We sell switches and servers to data centres, and need a ready-made 10 Gb/s link for runs too long for copper leads.
The product is an SFP+ active optical cable: a plug at each end turns the electrical signal into light and back, and is fixed to the fibre cable for good.

1. Volume is 50,000 cables a year, at a factory cost below 30 dollars each, test included.
2. The cable is 30 m long within 3%, carries 10.3125 Gb/s each way, and may be bent to a 30 mm radius.
3. Each plug fits an SFF-8432 cage, 14.0 x 8.95 mm inside. The body is 13.55 x 8.55 mm and stops 47.5 mm from its nose. The cage's spring tongue catches a triangular post 2.6 mm wide, 2.6 mm long and 0.65 mm deep, with its shoulder 45.0 mm from the nose. The tongue pushes back with up to 5 N.
4. The host connector needs an opening under the nose at least 10 mm deep, 11.5 mm wide and 5.5 mm high. It takes an SFF-8431 card edge, 9.2 x 1.0 mm, 3.2 mm inside the nose and 2.25 mm above the underside.
5. Ports stand side by side at 14.25 mm. The cabinet door leaves 90 mm in front of the cage for plug, grip and the cable's turn.
6. Plugs are changed live from the aisle, by hand and without tools. Release takes a straight pull of at most 12.5 N.
7. A latched plug withstands a 90 N straight pull on its cable, and the pull must not reach the glass.
8. Each end draws at most 0.5 W at 3.3 V. The case runs at 0 to 70 °C, cooled only by the host's air.
9. The plug makes electrical contact with the cage on all four sides, to hold back radio noise.
10. The maker is a connector and fibre assembly shop. Its tools for solid metal parts open along one line, without slides. Its optical alignment benches cannot take a plug with the cable attached.

**Design reasoning**

**What the cage leaves me**

The cage fixes the outside, the latch post and the card edge. Inside walls of about 0.8 mm I have 11.9 mm of width for optics, release and cable end. Three loads matter: 90 N from the cable to the post's shoulder, 5 N from the tongue during release, and up to 12.5 N on the grip. At 50,000 cables I need 100,000 of each single plug part, so shaped tools pay and long machining does not.

A one-piece tubular body would need a core about 47 mm deep from the rear, and the shop's metal tools have no slides. I split the body at the cable's axis, 5.2 mm above the underside. Both halves open straight up and down, and card and cable can be laid in. They are zinc die castings, nickel plated, with 1 degree of draft. Milling the same pockets from bar would spend machine minutes on 200,000 halves a year, which the cost aim cannot bear.

The cover hooks about 0.7 mm under the nose's roof, and two M1.6 screws from below close it. Each screw has 3.25 mm of thread in the cover, about nine turns. The threads are cut after casting.

**Light without aligning the cable**

Packaged laser and receiver barrels would be easy to buy, but each needs its own aligned fibre joint, four to a cable. I bond a bare laser, photodiode and amplifier to the board and put one moulded PPSU lens block over them. A 45 degree face turns both beams between dies and fibres.

The block carries two 0.7 mm guide pins for a bought short MT ferrule. It is aligned with a gauge ferrule and glued, so the cable never visits the bench. The two channels lie 1.25 mm apart, five of the 0.25 mm pitches between the ferrule's bores.

The transceiver chip makes 0.25 W. A silicone pad, 2 mm thick and squeezed to 1.6, takes the heat to the cover. At 3 W/mK its resistance is 0.0016 / (3 x 0.000025) = 21 K/W, or about 5 K. The pad also presses the four-layer FR4 board onto its ledges.

**Keeping the pull off the glass**

A slack loop of fibre inside the plug would absorb movement, but even a 10 mm radius needs 20 mm of width and I have 11.9. Instead the fibres are held only in the ferrule and slide through a 1.2 mm bore in a turned brass anchor. Inside the jacket they are 0.3% longer than it, 90 mm over the run.

One soft copper sleeve crimps the aramid yarn onto the anchor's barrel and the jacket onto its nipple. The sleeve's hexagon sits in a hexagonal seat, so twisting the cable does not twist the fibres.

At 90 N the ring under the anchor's yarn grooves, 2.5 mm outside and 1.2 inside, sees 90 / 3.8 = 24 MPa. The flange bears on 3.7 mm² of casting, also 24 MPa, or 48 if one half takes it all. Between the two windows beside the post, the floor is 2.8 x 2.45 mm. It sees 13 MPa in tension and, because the tongue pulls 1.55 mm below its middle, up to 90 x 1.55 / 2.8 = 50 MPa in bending. The post's root is 4.6 mm², so 20 MPa in shear. The floor's two add up to 63 MPa. Die-cast zinc yields at about 210 MPa and keeps over half of that at 70 °C, and the anchor's brass yields at 120 or more, so the metal carries all of these.

Behind the anchor a slotted TPE boot, trapped by its flange, spreads the bending.

**A pull above, a latch below**

Neighbouring plugs leave no room for fingers at the sides: my rear block is 13.9 mm wide on a 14.25 mm pitch. The grip therefore runs back above the cable as a dark grey TPU tab. It is moulded over a stainless slider and keyed through four holes. The slider is open underneath, so it drops in over the finished cable.

The tongue must be pushed down while the hand pulls back. A ramp on the slider is the simple answer. But a ramp that only slides straight back must always stand out further than the 0.65 mm post, and the tongue would push against it at every insertion. A small zinc rocker can lie flush until it is pulled. Its horns are 4 mm long, and 2 mm of stroke turns it 29 degrees. At the end the levers are 3.87 and 1.49 mm, so the tongue asks for 5 x 1.49 / 3.87 = 1.9 N.

The toes lie flush at rest, so the tongue cannot work the release during insertion. Pulled, they stand out 0.94 mm beside the 0.65 mm post, and still about 0.8 with all the play taken up.

Two springs of 0.2 mm wire return the slider. Their rate is 70,000 x 0.2⁴ / (8 x 1.4³ x 15) = 0.34 N/mm. That gives 0.75 N each at rest and 1.4 N at full stroke, where they are 4.3 mm long and still clear of solid. After 2 mm the slider's lugs meet the housing, and further pull draws the plug out through the castings.

**Touching the cage**

Cast bumps cannot follow the gap between body and cage, so a ring of 0.1 mm spring steel 301 surrounds both castings. Its fingers stand about 0.2 mm over the cage wall on each side. With 2.6 mm of free length the bending stress is 3 x 193,000 x 0.1 x 0.2 / (2 x 2.6²) = 860 MPa. The strip must be full hard, to yield at about 965 MPa, and even that leaves only a tenth. Strip of 0.2 mm would double the stress to about 1,700, so I keep 0.1. The ends overlap under the plug, ahead of the post, and are laser welded.

**Making and closing it**

Collar and slider come from progressive dies. Boot, tab and lens block are injection moulded, with slides where the plastic needs them. Anchors are turned from bar, sleeves cut from tube, springs coiled, and pad and label cut with steel-rule dies. I buy the cable, chips, dies, ferrules, potting resin and screws.

The board is soldered first, then the dies are bonded and the lens block is aligned and glued. Boot, sleeve and anchor go on the cable and are crimped. The fibres are bonded in the ferrule and polished, and the ferrule is glued to the lens block and potted. The rocker goes into the housing, then board and cable end swing in together, nose first. The slider with tab and springs drops over the cable. Pad, cover and screws follow, then the collar is drawn tight and welded, and the label goes on.

**Against the brief**

1. Cost: not costed. The castings, bare dies, stock ferrule and moulded-on tab serve it. Parts, labour, test and scrap must be priced before release.
2. Length: met by cutting to 30 m, as 3% allows 0.9 m either way. Data rate: to be tested on every cable. Bend: the cable is bought for 30 mm; the boot's share is to be tested.
3. Cage and latch: met, at 13.55 x 8.55 mm, with stop and shoulder at 47.5 and 45.0. Of the shield ring, only the spring fingers stand out by more than 0.01 mm, on purpose.
4. Connector opening: met, 10.3 mm deep and 11.7 wide at its tightest, 5.6 high. The card edge is as asked in size and place.
5. Pitch: met with the plugs centred, at 0.35 mm between rear blocks. Two neighbours forced together take up 2 x 0.225 = 0.45 mm and touch, so the block must become over 0.1 mm narrower. Door: met. The tab ends 65 mm from the cage, and the boot plus a 30 mm turn takes 79.
6. Release: to be tested. Tongue and springs need 1.9 + 2.9 = 4.8 N before friction. I estimate 7 N in normal use, but 10 to 13 N with dry faces, which could pass the limit. Before release the rocker must therefore be coated with PTFE, which serves its axle, pins and toes: if that only halves the 13 - 4.8 = 8.2 N of friction, the pull falls to 8.9 N. Both the pull and the slider's return are to be tested with the coating worn. Live changing is not shown: the card still needs contact pads on which ground mates first.
7. 90 N: the metal path is met on stress. The grip on yarn and jacket is to be tested, and with it the protection of the glass.
8. Power: met, 0.25 + 0.07 + 0.02 = 0.34 W an end for chip, amplifier and laser, against 0.5. Case temperature is to be tested in a host.
9. Contact on four sides: met with the plug centred. Forced hard to one side, the body can move until the far fingers miss the wall by about 0.04 mm; forced up or down, they still touch, but by only 0.01. Before release all fingers must stand out further, and be longer so that none takes a set; both sizes are to be worked out, and may cost the band some width. Emissions are to be tested, because the tongue leaves 6.8 mm without fingers underneath.
10. Maker's limits: met by the straight-pull castings and the gauge ferrule.

Some weak spots stay open. Glue in the anchor's bore would lock the fibres, and board and anchor can shift 0.22 mm each way against each other, so every bore must be checked clear before closing. Until the collar is redrawn, a plug forced hard to one side roughly doubles the deflection of the collar's fingers, which at some 1,800 MPa then take a set. A fault at one end scraps the whole cable. The model still lacks the rocker's coating, the card's contacts, the narrower rear block and the collar's longer fingers that stand out further.

design.py (build123d, millimetres) builds the pieces and their assembly, and ends with product, the parts list, where each made piece names the folder of its shop programs. Its other words: bodies: what moves as one, the first standing still; joins: how the copies of a body hold; joints: a tree, each at 0 in the pose drawn; flexible: thin and springy; stops: copies that meet at the end of a range; loops: pins that close a linkage; springs: their two ends; cables: drawn only; order: each copy with the way it comes from, and how far; show: about six seconds of the product at work; set: formed after fitting; along: threaded on before the wire is fixed; yearly: how many are made in a year; spec: the ratings, loads, sizes and flows of such a product; tools: tool points with their payload. Part 1 of 2:

FILE: design.py
"""SFP+ 10 Gb/s active optical cable, 30 m: two like plugs on a coil of duplex fibre cable.

In a plug, x runs across, y from the nose to the cable, z up from the underside of the body.
"""
from math import acos, asin, atan, cos, degrees, radians, sin, tan

from build123d import *


# Body: SFP module, SFF-8432
WIDTH, HEIGHT, STOP_Y, EDGE_R = 13.55, 8.55, 47.5, 0.3
MOUTH_L, MOUTH_H, INNER_X = 10.4, 5.6, 5.95
POST_Y, POST_W, POST_H = (42.4, 45), 2.6, 0.65  # triangular latch post, SFP MSA
POST_TIP, POST_FLANK, POST_FLAT = 0.5, 0.5, 0.8
TONGUE_ROOM = 6.3  # between the feet, for the cage's tongue
NOSE_TOP, NOSE_LOW, NOSE_R = (1.9, 1.6), (3.3, 1.4), 0.7  # lead-ins: length, height
BLOCK_W, BLOCK_Z, BLOCK_CHAMFERS, REAR_Y = 13.9, (-1.4, 10.6), (0.9, 0.5), 56.9
RECESS_Y, RECESS_Z = 49.5, (-0.2, 8.4)  # room for the side fingers' tips
NOTCH_Y, LAND_Y, LAND_X = 54.3, 55.2, 4  # the cover's rear edge, round the slider's bridge
BAND_Y, GROOVE = (41.4, 43.7), 0.2  # the collar's band and its seat
SPLIT_Z, SEAM_Y, SKIRT_Y = 5.2, 10, 29.3  # the castings meet on the cable's axis
KEY_Y, KEY_Z = (51, 52.7), 6.3  # step in the seam of the rear block
DRAFT, CAST_R, PLAY = 1, 0.4, 0.1
FLOOR_Z, ROOF_Z, WALL, LEDGE_X, HOOD_T = 0.85, 7.7, 0.9, 5, 1.5
LEDGE = (LEDGE_X, INNER_X + WALL / 3)  # ledges and ribs run into the wall
HOOK_W, HOOK_L = 8.8, 0.8  # the cover's front edge hooks under the nose's roof
SCREW_X, SCREW_Y, SEAT_Z, BOSS, BOSS_DRAFT = 3.2, 38.7, 1.2, 3.7, 2.5
BED_Z, FIBRE_WAY = 2.45, 1.3  # the cover's bosses stand on the bed, and the fibres pass between them
SCREW_D, SCREW_PITCH, SCREW_L, HEAD_D, HEAD_H = 1.6, 0.35, 4.5, 2.5, 0.9
TAP_DRILL, TAP_DEPTH, DRILL_DEPTH = 1.25, 4, 4.7
LABEL, LABEL_Y, LABEL_R, LABEL_T = (10.8, 26.4), 24.2, 1, 0.1
LABEL_SINK, LABEL_GAP = 0.15, 0.15

# Board: card edge to SFF-8431
CARD_W, CARD_T, CARD_Y, CARD_Z, CARD_BEVEL = 9.2, 1, 3.2, 2.25, 0.3
BOARD_W, TAIL_W, TAIL_Y, BOARD_END, ROUTER_R = 11.6, 9.8, 26.5, 35.5, 0.5
RIB_Y, RIB_L, TRACK_GAP = 20, 1.6, 0.2  # ribs in the board's notches; the castings clear the tracks
BOARD_TOP = CARD_Z + CARD_T
CHIP, CHIP_H, CHIP_Y = 5, 0.9, 20.5
PAD_T, PAD_R, PAD_SQUEEZE, PAD_RIM = 2, 0.5, 0.4, 0.5

# Optics
DIE_Y, DIE_H, CHANNEL = 30.5, 0.2, 1.25  # the lenses face the ferrule's fourth and ninth bore
LASER, PHOTODIODE, AMPLIFIER = (0.25, 0.25, DIE_H), (0.3, 0.3, DIE_H), (0.9, 0.6, 0.25)  # bare dies
DIE_AT = {"Laser": (CHANNEL / 2, DIE_Y), "Photodiode": (-CHANNEL / 2, DIE_Y), "Amplifier die": (-1.1, DIE_Y - 1.5)}
BONDS = {"Laser": [(0.75, 0)], "Photodiode": [(-0.75, 0)],  # the lands of the gold wires, from each die's middle
         "Amplifier die": [(-0.9, 0), (-0.4, -0.65), (0.4, -0.65), (0.9, 0), (0.35, 0.65), (-0.4, 0.65)]}
BOND_D, BOND_LOOP = 0.025, 0.15
LENS_R, LENS_RISE, LENS_Y, FOCUS = 0.25, 0.1, 1.6, 0.38  # dies and fibre ends lie at the focus
OPTIC_W, OPTIC_Y, OPTIC_H, BEAM_Z, MIRROR_Z = 6.6, (-3.6, 4.9), 3.9, 2.35, 3.1
DIE_ROOM_Y, DIE_ROOM_H, OPTIC_WALL = (-2.6, 1), DIE_H + FOCUS + LENS_RISE, 1
SOCKET_Y = LENS_Y + LENS_RISE + FOCUS
HOLDER, HOLDER_FLANGE, HOLDER_WELL = (6.4, 4, 2.5), (7, 1, 3), (3, 1)  # short MT ferrule, IEC 61754-5
GUIDE_D, GUIDE_PITCH, GUIDE_L = 0.7, 4.6, 1.6  # the MT ferrule's guide pins
BORES, GLASS_D, FIBRE_D, STRIPPED_L = 12, 0.125, 0.25, 1.5  # the bores hold the bare glass
POTTING_L = HOLDER[1] - STRIPPED_L - HOLDER_WELL[1]  # from the ferrule's window to its mouth
RUNNER_X, GLUE = 1.8, 0.1  # the ferrule is glued on two runners, away from the lenses

# EMI collar
COLLAR_T, COLLAR_R, COLLAR_GAP = 0.1, 0.4, 6.8
FINGER_PITCH, FINGER_SLOT, FINGER_ANGLE, FINGER_RUN = 1.47, 0.22, 11.5, 2.6
TOP_FINGERS, SIDE_FINGERS, LOW_FINGERS = 9, 5, 2
TOP_LIP, SIDE_LIP, TINE_LEG = (0.9, FINGER_ANGLE), (1.6, 6), 0.12  # lips: length, angle
STRAP_Y, STRAP_X, LAP, JOGGLE_X, JOGGLE_ANGLE = (40.6, 41.9), 5.9, 2, 1.7, 15  # the band's ends meet under the plug, ahead of the post
JOGGLE = COLLAR_T + 0.01
DIMPLE_D, DIMPLE_H, DIMPLE_Y, DIMPLE_Z = 0.4, 0.1, 42.4, 6.6
COLLAR_X = WIDTH / 2 - GROOVE + COLLAR_T / 2  # middle of the strip
COLLAR_Z = (GROOVE - COLLAR_T / 2, HEIGHT - GROOVE + COLLAR_T / 2)
COLLAR_Y, SLOT_Y = BAND_Y[0] + PLAY, BAND_Y[1] - 0.2
TINE_L = STOP_Y - PLAY - SLOT_Y

# Release slider and its springs
SLIDER_T, SLIDER_R, SLIDER_X, SLIDER_Z = 0.5, 0.5, 5.7, 10.5
BRIDGE_Y, BRIDGE_GAP = (NOTCH_Y + 0.2, 59.5), 0.2
STROKE, SLIDE_PLAY, LEG_Y, EAR_CORE_Z = 2, 0.2, 56.7, 6.9
ARM_Y, ARM_Z = 40.3, (4.8, ROOF_Z - SLIDE_PLAY)
KEY_HOLE_D, KEY_HOLES_X, KEY_HOLE_Y = 0.9, (-3.15, -1.05, 1.05, 3.15), 58.4  # the tab's plastic runs through
LUG_X, LUG_Y, PILOT_W, PILOT_L = 2.9, (44.4, 46), 0.8, 1.5
SPRING_D, SPRING_WIRE, SPRING_COILS, SPRING_FREE, SPRING_L = 1.6, 0.2, 15, 8.5, 6.3
SPRING_X, SPRING_Z = 3.8, 3.8
CRADLE_Y = LUG_Y[1] + STROKE  # the lugs stop here

# Rocker, about its axle and at half stroke
PIVOT_Y, PIVOT_Z, AXLE_D = 43.2, 1.7, 1.4
HORN_X, HORN_L, PIN_D, PIN_X = (3.9, LEDGE_X - 1.5 * PLAY), 4, 1, INNER_X - PLAY
TOE_X, TOE, TOE_R = (1.6, 2.5), (2, -1.8), 0.4  # the toes lie flush at rest, and come out by 0.95 on both sides of the post
BED_X = HORN_X[0] - SLIDE_PLAY
SWING = 2 * degrees(asin(STROKE / 2 / HORN_L))
ROCKER_AT = Location((0, PIVOT_Y, PIVOT_Z), (SWING / 2, 0, 0))
PIN_AT = (ROCKER_AT * Pos(0, 0, HORN_L)).position

# Pull tab, about the middle of its front edge
TAB_Y, TAB_Z = 57.3, 11.1
TAB_W, TAB_NECK, TAB_T, TAB_WAIST = 13.6, 9, 0.8, (14, 25)
ROOT_L, ROOT_T, EAR_T, EAR_H = 2.8, 1.7, 2.1, 4.8
WINDOW, WINDOW_Y = (4.2, 11.4), 14.4
LOOP_Y, LOOP_R, LOOP_L, LOOP_TILT, LOOP_D = 44.8, 6, 7.6, 17, 1.4
BAR_Y, BAR_Z, SHOULDER_X, SHOULDER_D, HORN_D, GRIP_D = 53.8, 0.4, 3.6, 1.5, 1.6, 2.2
SADDLE, SADDLE_R = (4.6, 1.3, 2.3), 0.5

# Cable end; anchor, sleeve and boot lie along their own z
CABLE_D = 3
ANCHOR_Y, FLANGE_D, FLANGE_L, FIBRE_BORE = 48.8, 4.5, 1.2, 1.2  # only the fibres pass through; they slide in the bore as board and anchor move in their play
BARREL_D, BARREL_L, TAPER_L, NIPPLE_D, NIPPLE_L, NIPPLE_CHAMFER = 2.8, 3, 0.8, 2, 2.6, 0.1
ANCHOR_L = FLANGE_L + BARREL_L + TAPER_L + NIPPLE_L
JACKET_Y = ANCHOR_Y + ANCHOR_L - NIPPLE_L  # the jacket goes over the nipple, and its yarn runs straight on over the barrel
YARN_GROOVES, YARN_GROOVE_W, YARN_GROOVE_D = (1.9, 3), 0.5, 2.5
SLEEVE_AF, SLEEVE_L, YARN_ROOM = 3.45, 6.2, 0.1  # one crimp grips both yarn and jacket
BOOT_Y, BOOT_L, BOOT_D = 53, 42, (5.4, 4.2)
BOOT_FLANGE_D, BOOT_FLANGE_L, BOOT_BORE = 6.4, 1.2, 3.5
BOOT_SLOTS, BOOT_SLOT_Z, BOOT_PITCH, BOOT_SLOT_W, BOOT_WEB = 11, 15.8, 2.4, 0.9, 1.4

# Rooms that run out through the castings' sides: ranges in x, y and z
ARM_X, ARM_FLOOR = SLIDER_X - SLIDER_T - SLIDE_PLAY, ARM_Z[0] - SLIDE_PLAY
MOUTH_ROOM = (-INNER_X, INNER_X), (-1, MOUTH_L), (0, MOUTH_H)
NOSE_ROOM = (-LEDGE_X, LEDGE_X), (NOSE_TOP[0] + 0.3, SEAM_Y + 1), (MOUTH_H, ROOF_Z)
SKIRT_ROOM = (INNER_X - PLAY, WIDTH), (SKIRT_Y - PLAY, BAND_Y[0] + 0.8), (SPLIT_Z, FLOOR_Z)  # it runs on under the collar, so that the cover can swing shut
ARM_ROOM = (ARM_X, INNER_X), (CRADLE_Y - 1, REAR_Y + 1), (SPLIT_Z, ARM_FLOOR)
COVER_ARM_ROOM = (ARM_X, INNER_X), (ARM_Y - 2 * SLIDE_PLAY, REAR_Y + 1), (SPLIT_Z, ROOF_Z)
HORN_ROOM = (BED_X, INNER_X), (PIVOT_Y - STROKE - SLIDE_PLAY, PIVOT_Y + STROKE + SLIDE_PLAY), (SPLIT_Z, ROOF_Z)
TOE_ROOM = (TOE_X[0] - SLIDE_PLAY, TOE_X[1] + SLIDE_PLAY), (PIVOT_Y - AXLE_D / 2 + PLAY, PIVOT_Y + TOE[0] + 1.1), (BED_Z, 0)
TIP_ROOMS = [((WIDTH / 2 - GROOVE - PLAY / 4, WIDTH), (STOP_Y - 2 * PLAY, RECESS_Y), (SPLIT_Z, z)) for z in RECESS_Z]

RESTING = Rot(degrees(atan(-BLOCK_Z[0] / (STOP_Y - NOSE_LOW[0]))), 0, 0) * Pos(0, -NOSE_LOW[0], 0)
PLUGS = [Location((x, y, 0), turn) * RESTING for x, y, turn in ((0, 3.3, 0), (-111.5, 39, -11))]
COIL_AT, COIL_R, COIL_LAYERS, COIL_TURNS, COIL_ENDS = (-43, 249), (51, 86), 6, 11.5, (-22, 180)  # 30 m
LEAD_IN = [([-3, 130, 7], [-0.05, 1, -0.05]), ([7, 170, 3], [0.45, 0.9, -0.1])]  # places and directions
LEAD_OUT = [([-112, 192, 10], [0.45, -0.9, -0.1]), ([-97.5, 158, 8], [0.25, -0.95, 0])]


def drafted(x, y, z, r=0, draft=DRAFT):
    """A block over the ranges x and y that narrows from z[0] to z[1]; one beside the middle comes with its mirror image."""
    root = Plane((sum(x) / 2, sum(y) / 2, z[0]), x_dir=(1, 0, 0), z_dir=(0, 0, z[1] - z[0]))
    with BuildPart() as block:
        with BuildSketch(root):
            Rectangle(x[1] - x[0], y[1] - y[0])
        extrude(amount=abs(z[1] - z[0]), taper=draft)
        if r:
            fillet(block.edges().group_by(Axis.Z)[1], r)
        if x[0] > 0:
            mirror(about=Plane.YZ)
    return block.part


def cored(x, y, z):
    """A drafted pocket from its mouth at z[0] to its floor at z[1], rounded in all its corners."""
    with BuildPart() as core:
        add(drafted(x, y, z))
        fillet([edge for edge in core.edges() if abs(edge.center().Z - z[0]) > PLAY], CAST_R)
    return core.part


def across(outline, x=(-WIDTH, WIDTH)):
    """An outline (y, z), extruded over the range x; one beside the middle comes with its mirror image."""
    with BuildPart() as prism:
        with BuildSketch(Plane.YZ.offset(x[0])):
            Polygon(*outline, align=None)
        extrude(amount=x[1] - x[0], dir=(1, 0, 0))
        if x[0] > 0:
            mirror(about=Plane.YZ)
    return prism.part


def turned(outline):
    """An outline (r, z), revolved about z."""
    with BuildPart() as body:
        with BuildSketch(Plane.XZ):
            Polygon(*outline, align=None)
        revolve(axis=Axis.Z)
    return body.part


def bent(points, thickness, radius):
    """The section of a strip whose middle runs through the points."""
    with BuildSketch() as section:
        with BuildLine():
            FilletPolyline(*points, radius=radius + thickness / 2)
        trace(line_width=thickness)
    return section.sketch


def limb(tip, radius, x):
    """An arm of the rocker over the range x, from its axle to a round tip at (y, z)."""
    reach = Vector(tip)
    flank = degrees(acos((AXLE_D / 2 - radius) / reach.length))
    left, right = (reach.normalized().rotate(Axis.Z, side * flank) for side in (1, -1))
    with BuildPart() as arm:
        with BuildSketch(Plane.YZ.offset(x[0])):
            Polygon(right * AXLE_D / 2, reach + right * radius, reach + left * radius, left * AXLE_D / 2, align=None)
            with Locations(tip):
                Circle(radius)
        extrude(amount=x[1] - x[0])
    return arm.part


def lean(z):
    """How far a drafted face has fallen back at the height z."""
    return abs(z - SPLIT_Z) * tan(radians(DRAFT))


def on_cable(y):
    return Location((0, y, SPLIT_Z), (-90, 0, 0))


def shell():
    """The outside that housing and cover share, drafted both ways from their seam."""
    def section(width, low, high):
        right = [(width / 2 - lean(z), z) for z in (low, SPLIT_Z, high)]
        return right + [(-x, z) for x, z in reversed(right)]

    def corners(sketch):
        rows = sketch.vertices().group_by(Axis.Y)
        return rows[0], rows[-1]

    low, high = BLOCK_Z
    with BuildPart() as block:
        with BuildSketch(Plane.XZ.offset(-STOP_Y)) as end:
            Polygon(*section(BLOCK_W, low, high), align=None)
            chamfer(corners(end)[0], BLOCK_CHAMFERS[0])
            chamfer(corners(end)[1], BLOCK_CHAMFERS[1])
        extrude(amount=STOP_Y - REAR_Y)
        add(across([(STOP_Y, low), *[(REAR_Y - lean(z), z) for z in (low, SPLIT_Z, high)], (STOP_Y, high)]), mode=Mode.INTERSECT)
    with BuildPart() as body:
        for inset, radius, y in ((0, EDGE_R, (0, BAND_Y[0])), (GROOVE, COLLAR_R + PLAY / 2, (BAND_Y[0], STOP_Y))):
            with BuildSketch(Plane.XZ.offset(-y[0])) as end:
                Polygon(*section(WIDTH - 2 * inset, inset, HEIGHT - inset), align=None)
                fillet(corners(end)[0] + corners(end)[1], radius)
            extrude(amount=y[0] - y[1])
        nose = [(NOSE_LOW[0], 0), *[(lean(z), z) for z in (NOSE_LOW[1], SPLIT_Z, HEIGHT - NOSE_TOP[1])], (NOSE_TOP[0], HEIGHT)]
        with BuildSketch(Plane.YZ) as lead_in:
            Polygon((-1, 0), *nose, (-1, HEIGHT), align=None)
            fillet([v for v in lead_in.vertices() if 0 < v.X < PLAY], NOSE_R)
        extrude(amount=WIDTH, both=True, mode=Mode.SUBTRACT)
        add(block.part)
        add([drafted(*room) for room in TIP_ROOMS], mode=Mode.SUBTRACT)
    return body.part


def lower_half(gap=0):
    """All that lies on the housing's side of the seam."""
    end, low = REAR_Y + 1, BLOCK_Z[0] - 1
    with BuildPart() as side:
        add(across([(-1, low), (end, low), (end, SPLIT_Z), (SEAM_Y + gap, SPLIT_Z), (SEAM_Y + gap + (1 if gap else -1) * lean(HEIGHT + 1), HEIGHT + 1), (-1, HEIGHT + 1)]))
        add(across([(KEY_Y[0] - gap, SPLIT_Z), (end, SPLIT_Z), (end, KEY_Z), (KEY_Y[1] - gap, KEY_Z)], (INNER_X - gap, WIDTH)))
    return side.part


def cable_seat():
    """A way for the fibres, a groove for the anchor's flange and the boot's, and a hexagon that keeps the crimped sleeve from turning"""
    sleeve = (SLEEVE_AF + YARN_ROOM) / 2 + PLAY
    steps = [(FIBRE_BORE / 2 + PLAY * 4, CRADLE_Y - 1), (FLANGE_D / 2 + PLAY, ANCHOR_Y - PLAY), (BARREL_D / 2, ANCHOR_Y + FLANGE_L + PLAY),
             (BOOT_FLANGE_D / 2 + PLAY, BOOT_Y), (BOOT_D[0] / 2, BOOT_Y + BOOT_FLANGE_L), (0, REAR_Y + 1)]
    with BuildPart() as seat:
        add(turned([(0, CRADLE_Y - 1), *[p for (r, y), (_, on) in zip(steps, steps[1:]) for p in ((r, y), (r, on))], steps[-1]]))
        with BuildSketch(Plane.XY.offset(ANCHOR_Y)):
            RegularPolygon(sleeve, 6, major_radius=False)
        extrude(amount=BOOT_Y - ANCHOR_Y)
    return seat.part.moved(on_cable(0))


def make_housing():
    inside = (-INNER_X, INNER_X)
    with BuildPart() as housing:
        add(shell())
        add(lower_half(), mode=Mode.INTERSECT)
        # Mouth for the host's connector
        add([drafted(*MOUTH_ROOM), cored(*NOSE_ROOM)], mode=Mode.SUBTRACT)
        # Board room, its front wall under the card, ledges and ribs
        add(drafted(inside, (MOUTH_L - 2 * PLAY, CRADLE_Y), (SPLIT_Z, CARD_Z - TRACK_GAP)), mode=Mode.SUBTRACT)
        add(cored(inside, (MOUTH_L + WALL, CRADLE_Y), (SPLIT_Z, FLOOR_Z)), mode=Mode.SUBTRACT)
        add(drafted(LEDGE, (MOUTH_L + 0.2, SCREW_Y), (FLOOR_Z, CARD_Z)))
        add(drafted((TAIL_W / 2 - 0.5, INNER_X), (TAIL_Y, SCREW_Y), (FLOOR_Z, CARD_Z)))
        add(drafted(LEDGE, (RIB_Y - RIB_L / 2, RIB_Y + RIB_L / 2), (FLOOR_Z, BOARD_TOP - PLAY), CAST_R))
        # Inner walls carry on behind the cover's skirts; their ends are the slider's front stop
        add(drafted(LEDGE, (TAIL_Y + 0.6, ARM_Y - SLIDE_PLAY), (FLOOR_Z, SPLIT_Z)))
        add(drafted(LEDGE, (SCREW_Y, LUG_Y[0]), (FLOOR_Z, ARM_FLOOR)))
        add(drafted(*SKIRT_ROOM), mode=Mode.SUBTRACT)
        # The bed seats the screws, bears the rocker's axle, and ties the post to the rear block
        seat = HEAD_D / 2 + WALL
        add(drafted((-LEDGE_X - WALL / 2, LEDGE_X + WALL / 2), (SCREW_Y - seat, SCREW_Y + seat), (FLOOR_Z, BED_Z)))
        add(drafted((-BED_X, BED_X), (SCREW_Y, CRADLE_Y + 1), (FLOOR_Z, BED_Z)))
        add(drafted((-HORN_X[0], HORN_X[0]), (PIVOT_Y - AXLE_D / 2 - PLAY, PIVOT_Y + AXLE_D / 2 + PLAY), (BED_Z, FLOOR_Z)), mode=Mode.SUBTRACT)
        with Locations(*[(x, SCREW_Y, 0) for x in (-SCREW_X, SCREW_X)]):
            add(turned([(0, 0), (HEAD_D / 2 + 0.2, 0), (HEAD_D / 2 + 0.1, SEAT_Z), (SCREW_D / 2 + 0.15, SEAT_Z), (SCREW_D / 2 + 0.1, BED_Z), (0, BED_Z)]), mode=Mode.SUBTRACT)
        # A groove for the collar's strap, and behind it a land for the cage's tongue, which runs on between the feet
        tongue = (-TONGUE_ROOM / 2, TONGUE_ROOM / 2)
        add(drafted((-STRAP_X - PLAY, STRAP_X + PLAY), (STRAP_Y[0] - PLAY, STRAP_Y[1]), (0, GROOVE)), mode=Mode.SUBTRACT)
        add(drafted(tongue, (STRAP_Y[1] + PLAY, STOP_Y + 1), (GROOVE, 0)))
        add(drafted(tongue, (STOP_Y - 1, REAR_Y + 1), (BLOCK_Z[0], 0)), mode=Mode.SUBTRACT)
        # Latch post: a ramp toward the nose and a square shoulder, between the windows for the rocker's toes
        front, shoulder = POST_Y
        with BuildPart() as post:
            with BuildSketch(Plane.XY.offset(-POST_H)):
                Polygon((0, front), (POST_TIP / 2, front), (POST_W / 2, shoulder - POST_FLANK), (POST_W / 2, shoulder), (0, shoulder), align=None)
                mirror(about=Plane.YZ)
            extrude(amount=POST_H)
            add(across([(front, 0), (front, -POST_H), (shoulder - POST_FLAT, -POST_H)]), mode=Mode.SUBTRACT)
        add(drafted(*TOE_ROOM), mode=Mode.SUBTRACT)
        # Rear: posts under the bridge, channels for the arms, spring pockets, cable seat
        add(drafted((BOOT_D[0] / 2 + PLAY, ARM_X - PLAY), (LAND_Y + 0.2, REAR_Y - PLAY), (SPLIT_Z, SLIDER_Z - SLIDER_T - SLIDE_PLAY), 0.3))
        add(drafted(*ARM_ROOM), mode=Mode.SUBTRACT)
        pocket, pocket_y = SPRING_D / 2 + PLAY / 2, (CRADLE_Y - 1, LUG_Y[1] + SPRING_L + 0.03)
        add(drafted((SPRING_X - pocket - 0.03, SPRING_X + pocket + 0.03), pocket_y, (SPLIT_Z, SPRING_Z - pocket)), mode=Mode.SUBTRACT)
        add(drafted((SPRING_X, SLIDER_X), pocket_y, (SPLIT_Z, ARM_FLOOR)), mode=Mode.SUBTRACT)
        add(cable_seat(), mode=Mode.SUBTRACT)
    return housing.part

def make_cover():
    lip_x, lip_z, pad_z = INNER_X - PLAY, BOARD_TOP + PLAY, BOARD_TOP + CHIP_H + PAD_T - PAD_SQUEEZE
    with BuildPart() as skirts:
        add(shell())
        add(drafted((INNER_X, WIDTH), (SKIRT_Y, BAND_Y[0]), (SPLIT_Z, FLOOR_Z + PLAY)), mode=Mode.INTERSECT)
    with BuildPart() as cover:
        add(shell())
        add(lower_half(PLAY), mode=Mode.SUBTRACT)
        add(skirts.part)
        # The hook, clear of the host's connector
        add(drafted(*MOUTH_ROOM), mode=Mode.SUBTRACT)
        add(drafted((-HOOK_W / 2, HOOK_W / 2), (SEAM_Y - HOOK_L, MOUTH_L), (MOUTH_H, ROOF_Z), CAST_R))
        # A lip inside the housing's walls traps the board, which the pad presses on the ledges; it clears the tracks
        add(drafted((-lip_x, lip_x), (MOUTH_L, TAIL_Y), (SPLIT_Z, lip_z), CAST_R))
        add(cored((-LEDGE_X + PLAY, LEDGE_X - PLAY), (MOUTH_L + WALL, SCREW_Y), (lip_z, ROOF_Z)), mode=Mode.SUBTRACT)
        add(drafted((-CARD_W / 2 + 0.2, CARD_W / 2 - 0.2), (SEAM_Y, MOUTH_L + 2 * WALL), (lip_z, lip_z + TRACK_GAP)), mode=Mode.SUBTRACT)
        # Pedestal with a seat for the thermal pad
        for half, z, mode in ((CHIP / 2 + WALL, (ROOF_Z, pad_z - PAD_RIM), Mode.ADD), (CHIP / 2 + PLAY, (pad_z - PAD_RIM, pad_z), Mode.SUBTRACT)):
            add(drafted((-half, half), (CHIP_Y - half, CHIP_Y + half), z, PAD_R), mode=mode)
        # Screw bosses, which run on as keepers over the rocker's axle
        add(drafted((SCREW_X - BOSS / 2, SCREW_X + BOSS / 2), (SCREW_Y - BOSS / 2, SCREW_Y + BOSS / 2), (ROOF_Z, BED_Z), CAST_R, BOSS_DRAFT))
        add(drafted((TOE_X[0] + PLAY, BED_X - PLAY), (SCREW_Y, PIVOT_Y + AXLE_D / 2), (SPLIT_Z, BED_Z), CAST_R))
        with Locations(*[(x, SCREW_Y, BED_Z) for x in (-SCREW_X, SCREW_X)]):
            add(turned([(0, 0), (SCREW_D / 2, 0), (SCREW_D / 2, TAP_DEPTH), (TAP_DRILL / 2, TAP_DEPTH), (TAP_DRILL / 2, DRILL_DEPTH),
                        (0, DRILL_DEPTH + TAP_DRILL / 2 / tan(radians(59)))]), mode=Mode.SUBTRACT)
        # Rooms for the fibres, the rocker's horns and the slider's arms
        add(cored((-FIBRE_WAY, FIBRE_WAY), (SCREW_Y - 1, CRADLE_Y), (SPLIT_Z, ROOF_Z)), mode=Mode.SUBTRACT)
        add([drafted(*HORN_ROOM), drafted(*COVER_ARM_ROOM)], mode=Mode.SUBTRACT)
        # Ribs close the spring pockets
        add(drafted((SPRING_X - WALL / 2, SPRING_X + WALL / 2), (CRADLE_Y, LUG_Y[1] + SPRING_L - 2 * PLAY), (SPLIT_Z, SPRING_Z + SPRING_D / 2 + PLAY)))
        # Rear edge round the slider's bridge
        add(drafted((-INNER_X - PLAY, INNER_X + PLAY), (LAND_Y, REAR_Y + 1), (BLOCK_Z[1], SPLIT_Z)), mode=Mode.SUBTRACT)
        add(drafted((LAND_X - PLAY, INNER_X + PLAY), (NOTCH_Y, REAR_Y + 1), (BLOCK_Z[1], SPLIT_Z)), mode=Mode.SUBTRACT)
        # Cable seat, cored out above
        add(cable_seat(), mode=Mode.SUBTRACT)
        add(cored((-SPRING_X + WALL, SPRING_X - WALL), (ANCHOR_Y + FLANGE_L + 1.5, BOOT_Y + PLAY), (SPLIT_Z, BLOCK_Z[1] - HOOD_T)), mode=Mode.SUBTRACT)
        with BuildSketch(Plane.XY.offset(HEIGHT)):
            with Locations((0, LABEL_Y)):
                RectangleRounded(LABEL[0] + 2 * LABEL_GAP, LABEL[1] + 2 * LABEL_GAP, LABEL_R + LABEL_GAP)
        extrude(amount=-LABEL_SINK, mode=Mode.SUBTRACT)
    return cover.part


def comb(count, width, lip):
    """A row of fingers across x, which spring up from the strip's middle at z = 0."""
    root = Vector(BAND_Y[1], 0)
    crest = root + Vector(FINGER_RUN, 0).rotate(Axis.Z, FINGER_ANGLE)
    tip = crest + Vector(lip[0], 0).rotate(Axis.Z, -lip[1])
    with BuildPart() as fingers:
        with BuildSketch(Plane.YZ):
            add(bent([(SLOT_Y, 0), root, crest, tip], COLLAR_T, COLLAR_R))
        extrude(amount=width / 2, both=True)
        with Locations((0, crest.X)), GridLocations(FINGER_PITCH, 0, count - 1, 1):
            Box(FINGER_SLOT, 4 * FINGER_RUN, FINGER_RUN, mode=Mode.SUBTRACT)
    return fingers.part


COLLAR_CORNER = COLLAR_R + COLLAR_T / 2
TINE = COLLAR_CORNER + TINE_LEG
TOP_COMB, SIDE_COMB = (width - 2 * (TINE + FINGER_SLOT) for width in (2 * COLLAR_X, COLLAR_Z[1] - COLLAR_Z[0]))
LOW_COMB = LOW_FINGERS * FINGER_PITCH - FINGER_SLOT


def make_collar():
    """A band that is wrapped tight in its groove; its ends overlap under the plug and are laser welded there."""
    low, high = COLLAR_Z
    side = Plane((COLLAR_X, 0, (low + high) / 2), x_dir=(0, 0, -1), z_dir=(1, 0, 0))
    under = Plane((COLLAR_GAP / 2 + LOW_COMB / 2, 0, low), x_dir=(-1, 0, 0), z_dir=(0, 0, -1))
    with BuildPart() as collar:
        with BuildSketch(Plane.XZ.offset(-COLLAR_Y)):
            add(bent([(COLLAR_GAP / 2, low), (COLLAR_X, low), (COLLAR_X, high), (0, high)], COLLAR_T, COLLAR_R))
        extrude(amount=SLOT_Y - COLLAR_Y, dir=(0, 1, 0))
        # The upper corner runs on as a tine, which keeps the band in its seat by bearing on the rear block
        with BuildSketch(Plane.XZ.offset(-SLOT_Y)):
            add(bent([(COLLAR_X, high - TINE), (COLLAR_X, high), (COLLAR_X - TINE, high)], COLLAR_T, COLLAR_R))
        extrude(amount=TINE_L, dir=(0, 1, 0))
        add(comb(SIDE_FINGERS, SIDE_COMB, SIDE_LIP).moved(side.location))
        add(comb(LOW_FINGERS, LOW_COMB, TOP_LIP).moved(under.location))
        for face, mode in ((COLLAR_T / 2, Mode.ADD), (-COLLAR_T / 2, Mode.SUBTRACT)):
            with Locations(Plane((COLLAR_X + face, DIMPLE_Y, DIMPLE_Z), z_dir=(1, 0, 0))):
                Cone(DIMPLE_D / 2 + DIMPLE_H, DIMPLE_D / 2, DIMPLE_H, align=(Align.CENTER, Align.CENTER, Align.MIN), mode=mode)
        mirror(about=Plane.YZ)
        add(comb(TOP_FINGERS, TOP_COMB, TOP_LIP).moved(Pos(0, 0, high)))
        # The ends, one of which steps out over the other
        step = JOGGLE_X - JOGGLE / tan(radians(JOGGLE_ANGLE))
        with BuildSketch(Plane.XZ.offset(-STRAP_Y[0])):
            add(bent([(STRAP_X, low), (JOGGLE_X, low), (step, low - JOGGLE), (-LAP / 2, low - JOGGLE)], COLLAR_T, COLLAR_R))
            with Locations((-STRAP_X, low)):
                Rectangle(STRAP_X + LAP / 2, COLLAR_T, align=(Align.MIN, Align.CENTER))
        extrude(amount=STRAP_Y[1] - STRAP_Y[0], dir=(0, 1, 0))
    return collar.part


SLIDER_BEND = SLIDER_R + SLIDER_T
FORK_Y, FORK_Z = (PIN_AT.Y - (PIN_D + PLAY) / 2, PIN_AT.Y + (PIN_D + PLAY) / 2), PIVOT_Z + HORN_L + PIN_D / 2 + SLIDE_PLAY  # a notch over the rocker's pin
LEG = [(ARM_Y, ARM_Z[0]), (FORK_Y[0], ARM_Z[0]), (FORK_Y[0], FORK_Z), (FORK_Y[1], FORK_Z), (FORK_Y[1], ARM_Z[0]), (LEG_Y, ARM_Z[0]), (LEG_Y, EAR_CORE_Z),
       (BRIDGE_Y[1], EAR_CORE_Z), (BRIDGE_Y[1], SLIDER_Z - SLIDER_BEND), (BRIDGE_Y[0], SLIDER_Z - SLIDER_BEND), (BRIDGE_Y[0], ARM_Z[1]), (ARM_Y, ARM_Z[1])]


def make_slider():
    """Open underneath, so that it drops in over the cable."""
    x, high = SLIDER_X - SLIDER_T / 2, SLIDER_Z - SLIDER_T / 2
    with BuildPart() as slider:
        # Bridge and legs
        with BuildSketch(Plane.XZ.offset(-BRIDGE_Y[0])):
            add(bent([(-x, EAR_CORE_Z), (-x, high), (x, high), (x, EAR_CORE_Z)], SLIDER_T, SLIDER_R))
        extrude(amount=BRIDGE_Y[1] - BRIDGE_Y[0], dir=(0, 1, 0))
        with BuildSketch(Plane.XY.offset(high)):
            with Locations((0, BRIDGE_Y[0])):
                RectangleRounded(2 * (LAND_X + BRIDGE_GAP), 2 * (LAND_Y - NOTCH_Y), SLIDER_T / 2)
            with Locations(*[(at_x, KEY_HOLE_Y) for at_x in KEY_HOLES_X]):
                Circle(KEY_HOLE_D / 2)
        extrude(amount=SLIDER_T, both=True, mode=Mode.SUBTRACT)
        add(across(LEG, (SLIDER_X - SLIDER_T, SLIDER_X)))
        # Lugs, each with a pilot for its spring
        with BuildSketch(Plane.XZ.offset(-LUG_Y[0])):
            for side in (-1, 1):
                add(bent([(side * x, ARM_Z[0]), (side * x, SPRING_Z), (side * LUG_X, SPRING_Z)], SLIDER_T, SLIDER_R))
        extrude(amount=LUG_Y[1] - LUG_Y[0], dir=(0, 1, 0))
        with Locations((0, LUG_Y[1] + PILOT_L / 2, SPRING_Z)), GridLocations(2 * SPRING_X, 0, 2, 1):
            Box(PILOT_W, PILOT_L, SLIDER_T)
    return slider.part


def make_rocker():
    """The slider draws its horns back, and its toes push the cage's tongue off the post."""
    with BuildPart() as rocker:
        with BuildSketch(Plane.YZ):
            Circle(AXLE_D / 2)
        extrude(amount=HORN_X[1])
        add([limb(TOE, TOE_R, TOE_X), limb((0, HORN_L), PIN_D / 2, HORN_X)])
        with BuildSketch(Plane.YZ.offset(HORN_X[1])):
            with Locations((0, HORN_L)):
                Circle(PIN_D / 2)
        extrude(amount=PIN_X - HORN_X[1])
        mirror(about=Plane.YZ)
    return rocker.part


LOOP = Plane((0, LOOP_Y, -TAB_T / 2), x_dir=(1, 0, 0), z_dir=(0, -sin(radians(LOOP_TILT)), cos(radians(LOOP_TILT))))
HORN = LOOP.from_local_coords((LOOP_R, LOOP_L))


def make_pull_tab():
    wide, neck = TAB_W / 2, TAB_NECK / 2
    with BuildPart() as tab:
        # Strap with its window
        with BuildSketch():
            with BuildLine():
                Polyline((0, 0), (wide, 0), (wide, TAB_WAIST[0]))
                Spline((wide, TAB_WAIST[0]), (neck, TAB_WAIST[1]), tangents=((0, 1), (0, 1)))
                Polyline((neck, TAB_WAIST[1]), (neck, LOOP_Y + LOOP_R), (0, LOOP_Y + LOOP_R))
                mirror(about=Plane.YZ)
            make_face()
            with Locations((0, LOOP_Y + LOOP_R)):
                Circle(LOOP_R, mode=Mode.SUBTRACT)
            with Locations((0, WINDOW_Y)):
                Ellipse(*WINDOW, mode=Mode.SUBTRACT)
        extrude(amount=TAB_T, dir=(0, 0, -1))
        # Root and ears, moulded round the slider
        add(drafted((-wide, wide), (0, ROOT_L), (-TAB_T, -ROOT_T)))
        add(drafted((wide - EAR_T, wide), (0, ROOT_L), (-TAB_T, -EAR_H)))
        add(make_slider().moved(Pos(0, -TAB_Y, -TAB_Z)), mode=Mode.SUBTRACT)
        # Finger loop: a bow that rises to two horns, and a bar that dips to a saddle over the cable
        with BuildLine(LOOP) as bow:
            Line((-LOOP_R, LOOP_L), (-LOOP_R, LOOP_R))
            ThreePointArc((-LOOP_R, LOOP_R), (0, 0), (LOOP_R, LOOP_R))
            Line((LOOP_R, LOOP_R), (LOOP_R, LOOP_L))
        with BuildSketch(Plane(bow.wire() @ 0, z_dir=bow.wire() % 0)):
            Circle(LOOP_D / 2)
        sweep(path=bow.wire())
        with BuildPart() as bar:
            shoulder = Vector(SHOULDER_X, BAR_Y, BAR_Z)
            with BuildSketch(Plane((0, BAR_Y, BAR_Z))):
                with BuildLine():
                    ThreePointArc((-SHOULDER_X, LOOP_D / 2), (0, GRIP_D / 2), (SHOULDER_X, LOOP_D / 2))
                    Polyline((SHOULDER_X, LOOP_D / 2), (SHOULDER_X, 0), (-SHOULDER_X, 0), (-SHOULDER_X, LOOP_D / 2))
                make_face()
            revolve(axis=Axis(shoulder, (1, 0, 0)))
            with BuildSketch(Plane(shoulder, z_dir=HORN - shoulder)):
                Circle(LOOP_D / 2)
            extrude(amount=(HORN - shoulder).length)
            for place, size in ((shoulder, SHOULDER_D), (HORN, HORN_D)):
                with Locations(place):
                    Sphere(size / 2)
            mirror(about=Plane.YZ)
        with BuildPart() as saddle:
            with Locations((0, BAR_Y, BAR_Z)):
                Box(*SADDLE, align=(Align.CENTER, Align.CENTER, Align.MAX))
            fillet(saddle.edges(), SADDLE_R)
    return tab.part


def boot_bore():
    """It stretches over the crimped sleeve, and narrows to the jacket"""
    return turned([(0, 0), (BOOT_BORE / 2, 0), (CABLE_D / 2, BOOT_L), (0, BOOT_L)])


def make_boot():
    with BuildPart() as boot:
        add(turned([(0, 0), (BOOT_FLANGE_D / 2, 0), (BOOT_FLANGE_D / 2, BOOT_FLANGE_L), (BOOT_D[0] / 2, BOOT_FLANGE_L), (BOOT_D[0] / 2, REAR_Y - BOOT_Y),
                    (BOOT_D[1] / 2, BOOT_L), (0, BOOT_L)]))
        add(boot_bore(), mode=Mode.SUBTRACT)
        # Pairs of slots, in turn at the sides and above and below
        for k in range(BOOT_SLOTS):
            with Locations((0, 0, BOOT_SLOT_Z + k * BOOT_PITCH)), PolarLocations(BOOT_WEB / 2, 2, 90 * (k % 2)):
                Box(BOOT_D[0], BOOT_D[0], BOOT_SLOT_W, align=(Align.MIN, Align.CENTER, Align.CENTER), mode=Mode.SUBTRACT)
    return boot.part


def make_anchor():
    barrel_end = FLANGE_L + BARREL_L
    with BuildPart() as anchor:
        add(turned([(FIBRE_BORE / 2, 0), (FLANGE_D / 2, 0), (FLANGE_D / 2, FLANGE_L), (BARREL_D / 2, FLANGE_L), (BARREL_D / 2, barrel_end),
                    (NIPPLE_D / 2, barrel_end + TAPER_L), (NIPPLE_D / 2, ANCHOR_L), (FIBRE_BORE / 2, ANCHOR_L)]))
        chamfer(anchor.edges().group_by(Axis.Z)[-1], NIPPLE_CHAMFER)
        with BuildSketch(*[Plane.XY.offset(z) for z in YARN_GROOVES]):
            Circle(BARREL_D)
            Circle(YARN_GROOVE_D / 2, mode=Mode.SUBTRACT)
        extrude(amount=YARN_GROOVE_W, mode=Mode.SUBTRACT)
    return anchor.part


def make_potting():  # it beds the coated fibres in the ferrule's mouth
    with BuildPart() as potting:
        Box(HOLDER_WELL[0], POTTING_L, 2 * FIBRE_D, align=(Align.CENTER, Align.MAX, Align.CENTER))
    return potting.part


def make_crimp_sleeve():  # as crimped, without the yarn under it
    with BuildPart() as sleeve:
        with BuildSketch():
            RegularPolygon(SLEEVE_AF / 2, 6, major_radius=False)
            Circle(BARREL_D / 2, mode=Mode.SUBTRACT)
        extrude(amount=SLEEVE_L)
    return sleeve.part


def board_outline():
    notch_x, notch = LEDGE_X - PLAY, RIB_L / 2 + PLAY
    right = [(CARD_W / 2 - CARD_BEVEL, CARD_Y), (CARD_W / 2, CARD_Y + CARD_BEVEL), (CARD_W / 2, MOUTH_L), (BOARD_W / 2, MOUTH_L), (BOARD_W / 2, RIB_Y - notch), (notch_x, RIB_Y - notch), (notch_x, RIB_Y + notch),
             (BOARD_W / 2, RIB_Y + notch), (BOARD_W / 2, TAIL_Y), (TAIL_W / 2, TAIL_Y), (TAIL_W / 2, BOARD_END)]
    with BuildSketch() as outline:
        Polygon(*right, *[(-x, y) for x, y in reversed(right)], align=None)
        fillet([v for v in outline.vertices() if MOUTH_L - 1 < v.Y < BOARD_END and abs(v.X) < LEDGE_X], ROUTER_R)
    return outline.sketch


def make_board():
    with BuildPart() as board:
        add(board_outline())
        extrude(amount=CARD_T)
        for face, inward in ((0, CARD_BEVEL), (CARD_T, -CARD_BEVEL)):
            add(across([(CARD_Y, face), (CARD_Y + CARD_BEVEL, face), (CARD_Y, face + inward)]), mode=Mode.SUBTRACT)
    return board.part


def socket_room(end):
    """The ferrule's room: over the runners and between them, up to a face at the lenses' focus, in which they lie recessed"""
    seat = BEAM_Z - HOLDER[2] / 2 - GLUE
    with BuildPart() as room:
        for y, width, z in ((SOCKET_Y, OPTIC_W + 1, (seat, OPTIC_H + 0.5)), (SOCKET_Y, 2 * RUNNER_X, (0, seat)),
                            (LENS_Y, CHANNEL + 4 * LENS_R, (BEAM_Z - 2 * LENS_R, BEAM_Z + 2 * LENS_R))):
            with Locations((0, y, z[0])):
                Box(width, end - y, z[1] - z[0], align=(Align.CENTER, Align.MIN, Align.MIN))
    return room.part


def make_lens_block():
    x, front, rear = OPTIC_W / 2, *OPTIC_Y
    deck = DIE_ROOM_H + OPTIC_WALL
    with BuildPart() as block:
        add(drafted((-x, x), OPTIC_Y, (0, OPTIC_H), CAST_R))
        # The 45 degree face turns both beams by total reflection
        add(across([(front, deck), (deck - BEAM_Z, deck), (MIRROR_Z - BEAM_Z, MIRROR_Z), (MIRROR_Z - BEAM_Z + PLAY / 2, OPTIC_H), (front, OPTIC_H)]), mode=Mode.SUBTRACT)
        add(cored((-x + OPTIC_WALL, x - OPTIC_WALL), DIE_ROOM_Y, (0, DIE_ROOM_H)), mode=Mode.SUBTRACT)
        add(socket_room(rear), mode=Mode.SUBTRACT)
        lens = Sphere(LENS_R, mode=Mode.PRIVATE).split(Plane.XY.offset(LENS_R - LENS_RISE)).moved(Pos(0, 0, LENS_RISE - LENS_R))
        for side in (-CHANNEL / 2, CHANNEL / 2):
            with Locations(Plane((side, 0, DIE_ROOM_H), z_dir=(0, 0, -1)), Plane((side, LENS_Y, BEAM_Z), z_dir=(0, 1, 0))):
                add(lens)
        with BuildSketch(Plane((0, SOCKET_Y, BEAM_Z), x_dir=(1, 0, 0), z_dir=(0, 1, 0))), GridLocations(GUIDE_PITCH, 0, 2, 1):
            Circle(GUIDE_D / 2)
        extrude(amount=GUIDE_L)
        chamfer(block.edges().filter_by(GeomType.CIRCLE).filter_by(lambda edge: edge.is_closed).group_by(Axis.Y)[-1], GUIDE_D / 5)
    return block.part

def make_fibre_holder():  # about the middle of its polished face
    with BuildPart() as holder:
        Box(*HOLDER, align=(Align.CENTER, Align.MIN, Align.CENTER))
        with Locations((0, HOLDER[1], 0)):
            Box(*HOLDER_FLANGE, align=(Align.CENTER, Align.MAX, Align.CENTER))
        with BuildSketch(Plane.XZ):
            for pitch, count, size in ((GUIDE_PITCH, 2, GUIDE_D), (FIBRE_D, BORES, GLASS_D)):
                with GridLocations(pitch, 0, count, 1):
                    Circle(size / 2)
        extrude(amount=-HOLDER[1], mode=Mode.SUBTRACT)
        # The way in for the coated fibres, and a window for the epoxy that bonds the glass
        with Locations((0, STRIPPED_L, -FIBRE_D)):
            Box(HOLDER_WELL[0], HOLDER[1], 2 * FIBRE_D, align=(Align.CENTER, Align.MIN, Align.MIN), mode=Mode.SUBTRACT)
            Box(*HOLDER_WELL, HOLDER[2], align=(Align.CENTER, Align.MIN, Align.MIN), mode=Mode.SUBTRACT)
    return holder.part


def make_chip(*size):
    with BuildPart() as chip:
        Box(*size, align=(Align.CENTER, Align.CENTER, Align.MIN))
    return chip.part


def make_thermal_pad():  # at its free thickness
    with BuildPart() as pad:
        with BuildSketch():
            RectangleRounded(CHIP, CHIP, PAD_R)
        extrude(amount=PAD_T)
    return pad.part


def make_label():
    with BuildPart() as label:
        with BuildSketch():
            RectangleRounded(*LABEL, LABEL_R)
        extrude(amount=LABEL_T)
    return label.part


def make_spring():
    with BuildPart() as spring:
        with BuildSketch():
            Circle(SPRING_D / 2)
            Circle(SPRING_D / 2 - SPRING_WIRE, mode=Mode.SUBTRACT)
        extrude(amount=SPRING_L)
    return spring.part


def make_screw():
    with BuildPart() as screw:
        Cylinder(HEAD_D / 2, HEAD_H, align=(Align.CENTER, Align.CENTER, Align.MIN))
        fillet(screw.edges().group_by(Axis.Z)[-1], HEAD_H * 0.35)
        with Locations((0, 0, HEAD_H)), PolarLocations(0, 2, angular_range=180):
            Box(SCREW_D, 0.4, HEAD_H * 1.5, mode=Mode.SUBTRACT)
        Cylinder(SCREW_D / 2, SCREW_L, align=(Align.CENTER, Align.CENTER, Align.MAX))
        chamfer(screw.edges().group_by(Axis.Z)[0], SCREW_PITCH * 0.6)
    return screw.part


if __name__ == "__main__":
    def both(piece, *places):
        return [plug * place * piece for plug in PLUGS for place in places or [Pos()]]

    assembly = Compound(children=[
        *both(make_housing()),  # Housing
        *both(make_cover()),  # Cover
        *both(make_collar()),  # EMI collar
        *both(make_slider()),  # Release slider
        *both(make_rocker(), ROCKER_AT),  # Release rocker
        *both(make_pull_tab(), Pos(0, TAB_Y, TAB_Z)),  # Pull tab
        *both(make_spring(), *[Location((x, LUG_Y[1], SPRING_Z), (-90, 0, 0)) for x in (-SPRING_X, SPRING_X)]),  # Return spring
        *both(make_boot(), on_cable(BOOT_Y)),  # Boot
        *both(make_anchor(), on_cable(ANCHOR_Y)),  # Cable anchor
        *both(make_crimp_sleeve(), on_cable(ANCHOR_Y + ANCHOR_L - SLEEVE_L)),  # Crimp sleeve
        *both(make_potting(), Pos(0, DIE_Y + SOCKET_Y + HOLDER[1], BOARD_TOP + BEAM_Z)),  # Potting
        *both(make_board(), Pos(0, 0, CARD_Z)),  # Circuit board
        *both(make_chip(CHIP, CHIP, CHIP_H), Pos(0, CHIP_Y, BOARD_TOP)),  # Transceiver chip
        *both(make_chip(*LASER), Pos(*DIE_AT["Laser"], BOARD_TOP)),  # Laser
        *both(make_chip(*PHOTODIODE), Pos(*DIE_AT["Photodiode"], BOARD_TOP)),
        *both(make_chip(*AMPLIFIER), Pos(*DIE_AT["Amplifier die"], BOARD_TOP)),  # Amplifier die
        *both(make_thermal_pad(), Pos(0, CHIP_Y, BOARD_TOP + CHIP_H)),  # Thermal pad
        *both(make_lens_block(), Pos(0, DIE_Y, BOARD_TOP)),  # Lens block
        *both(make_fibre_holder(), Pos(0, DIE_Y + SOCKET_Y, BOARD_TOP + BEAM_Z)),  # Fibre holder
        *both(make_label(), Pos(0, LABEL_Y, HEIGHT - LABEL_SINK)),  # Label
        *both(make_screw(), *[Location((x, SCREW_Y, SEAT_Z), (180, 0, 0)) for x in (-SCREW_X, SCREW_X)]),  # Screw
    ])


def at(n, x, y, z):
    """A point of plug n."""
    return list((PLUGS[n - 1] * Pos(x, y, z)).position)


def way(n, x, y, z):
    """A direction of plug n."""
    return list(Vector(at(n, x, y, z)) - Vector(at(n, 0, 0, 0)))


def cable_run():
    """From the first plug's anchor through flat spirals, wound in and out in turn, to the second plug's."""
    run = [(at(1, 0, y, SPLIT_Z), way(1, 0, 1, 0)) for y in (JACKET_Y, BOOT_Y + BOOT_L)] + LEAD_IN
    count = round(8 * COIL_TURNS * COIL_LAYERS)
    for k in range(count + 1):
        layers = COIL_LAYERS * k / count
        turn = radians(COIL_ENDS[0] + (360 * COIL_TURNS * COIL_LAYERS + COIL_ENDS[1] - COIL_ENDS[0]) * k / count)
        r = COIL_R[0] + (COIL_R[1] - COIL_R[0]) * abs(layers % 2 - 1)
        climbed = sum(min(max((layers - n) * COIL_TURNS + 0.5, 0), 1) for n in range(1, COIL_LAYERS))
        run.append(([COIL_AT[0] + r * cos(turn), COIL_AT[1] + r * sin(turn), CABLE_D * (climbed + 0.5)], [-sin(turn), cos(turn), 0]))
    run += LEAD_OUT + [(at(2, 0, y, SPLIT_Z), way(2, 0, -1, 0)) for y in (BOOT_Y + BOOT_L, JACKET_Y)]
    return [["frame", *point] for point in run]


def fibre_runs(n, side):
    """One fibre: its bare glass in the ferrule's bore, then in its coating through the anchor into the jacket."""
    x, face, z = side * CHANNEL / 2, DIE_Y + SOCKET_Y, BOARD_TOP + BEAM_Z
    glass = [(x, face, z), (x, face + STRIPPED_L, z)]
    coated = [glass[1], (x, face + HOLDER[1], z), *[(side * FIBRE_D, y, SPLIT_Z) for y in (ANCHOR_Y, JACKET_Y)]]
    return [{"d": d, "finish": finish, "through": [["frame", at(n, *p), way(n, 0, 1, 0)] for p in points]}
            for d, finish, points in ((GLASS_D, "clear", glass), (FIBRE_D, "white plastic", coated))]


def bond_wires(n, die, height):
    """Gold wires from the top of a die to its lands."""
    x, y = DIE_AT[die]
    return [{"d": BOND_D, "finish": "gold", "through": [["frame", at(n, x + dx * share, y + dy * share, BOARD_TOP + z), way(n, dx, dy, rise)]
                                                        for share, z, rise in ((0.15, height, 1), (0.5, height + BOND_LOOP, 0), (1, 0, -2))]} for dx, dy in BONDS[die]]


def steps(n):
    """The order of assembly of plug n."""
    def copies(*names):
        return [name if name[-1].isdigit() else f"{name}-{n}" for name in names]

    def put(*names, side=(0, 0, 1), travel=15):
        return {"put": copies(*names), "from": way(n, *side), "travel": travel}

    def swing(*names, about, angle, reach):
        """Nose first at a slant, then down at the rear."""
        return {"put": copies(*names), "turn": {"at": at(n, 0, *about), "axis": way(n, 1, 0, 0), "angle": angle},
                "path": [way(n, 0, reach, reach * tan(radians(angle))), way(n, 0, 0, 15)]}

    def twins(name):
        return f"{name}-{2 * n - 1}", f"{name}-{2 * n}"

    return [
        put("Housing"),
        put("Release rocker"),
        # On the bench: boot and sleeve are threaded on the cable, then the anchor is crimped, and the fibres are stripped, bonded in the ferrule and polished
        {"group": f"cable end {n}", "steps": [put("Cable anchor"), put("Crimp sleeve", side=(0, 1, 0)), put("Boot", side=(0, 1, 0))]},
        # The dies are bonded after reflow; the lens block is aligned with the laser lit and a gauge ferrule on its pins, so that any cable's ferrule fits
        {"group": f"engine {n}", "steps": [put("Circuit board"), put("Transceiver chip"), put(*DIE_AT), put("Lens block"), put("Fibre holder", side=(0, 1, 0), travel=5),
                                           {"put": copies("Potting"), "in_place": "poured"}]},
        # Board and cable go in together, and nothing that follows crosses the fibres
        swing(f"@engine {n}", f"@cable end {n}", about=(CARD_Y, BOARD_TOP), angle=12, reach=7.5),
        {"group": f"release {n}", "steps": [put("Release slider"), put("Pull tab", side=(0, 1, 0)), put(*twins("Return spring"), side=(0, 1, 0), travel=2)]},  # the tab is moulded on
        put(f"@release {n}"),
        put("Thermal pad"),
        swing("Cover", about=(SEAM_Y, ROOF_Z), angle=10, reach=HOOK_L + 0.2),
        put(*twins("Screw"), side=(0, 0, -1), travel=8),
        {"put": copies("EMI collar"), "in_place": "opened"},  # spread over the plug from above, drawn tight and welded
        put("Label"),
    ]


ENDS = (1, 2)
# The boot grips by its stretch, and the screws are set with thread locker; these have no join
JOINS = [("Pull tab", "Release slider", "overmould"), ("Crimp sleeve", "Cable anchor", "crimp"), ("Potting", "Fibre holder", "glue"), ("Transceiver chip", "Circuit board", "solder"),
         *[(die, "Circuit board", "glue") for die in DIE_AT],  # silver adhesive
         ("Lens block", "Circuit board", "glue"), ("Fibre holder", "Lens block", "glue"), ("Label", "Cover", "glue")]

product = {
    "name": "SFP+ 10G active optical cable, 30 m",
    "yearly": 50000,
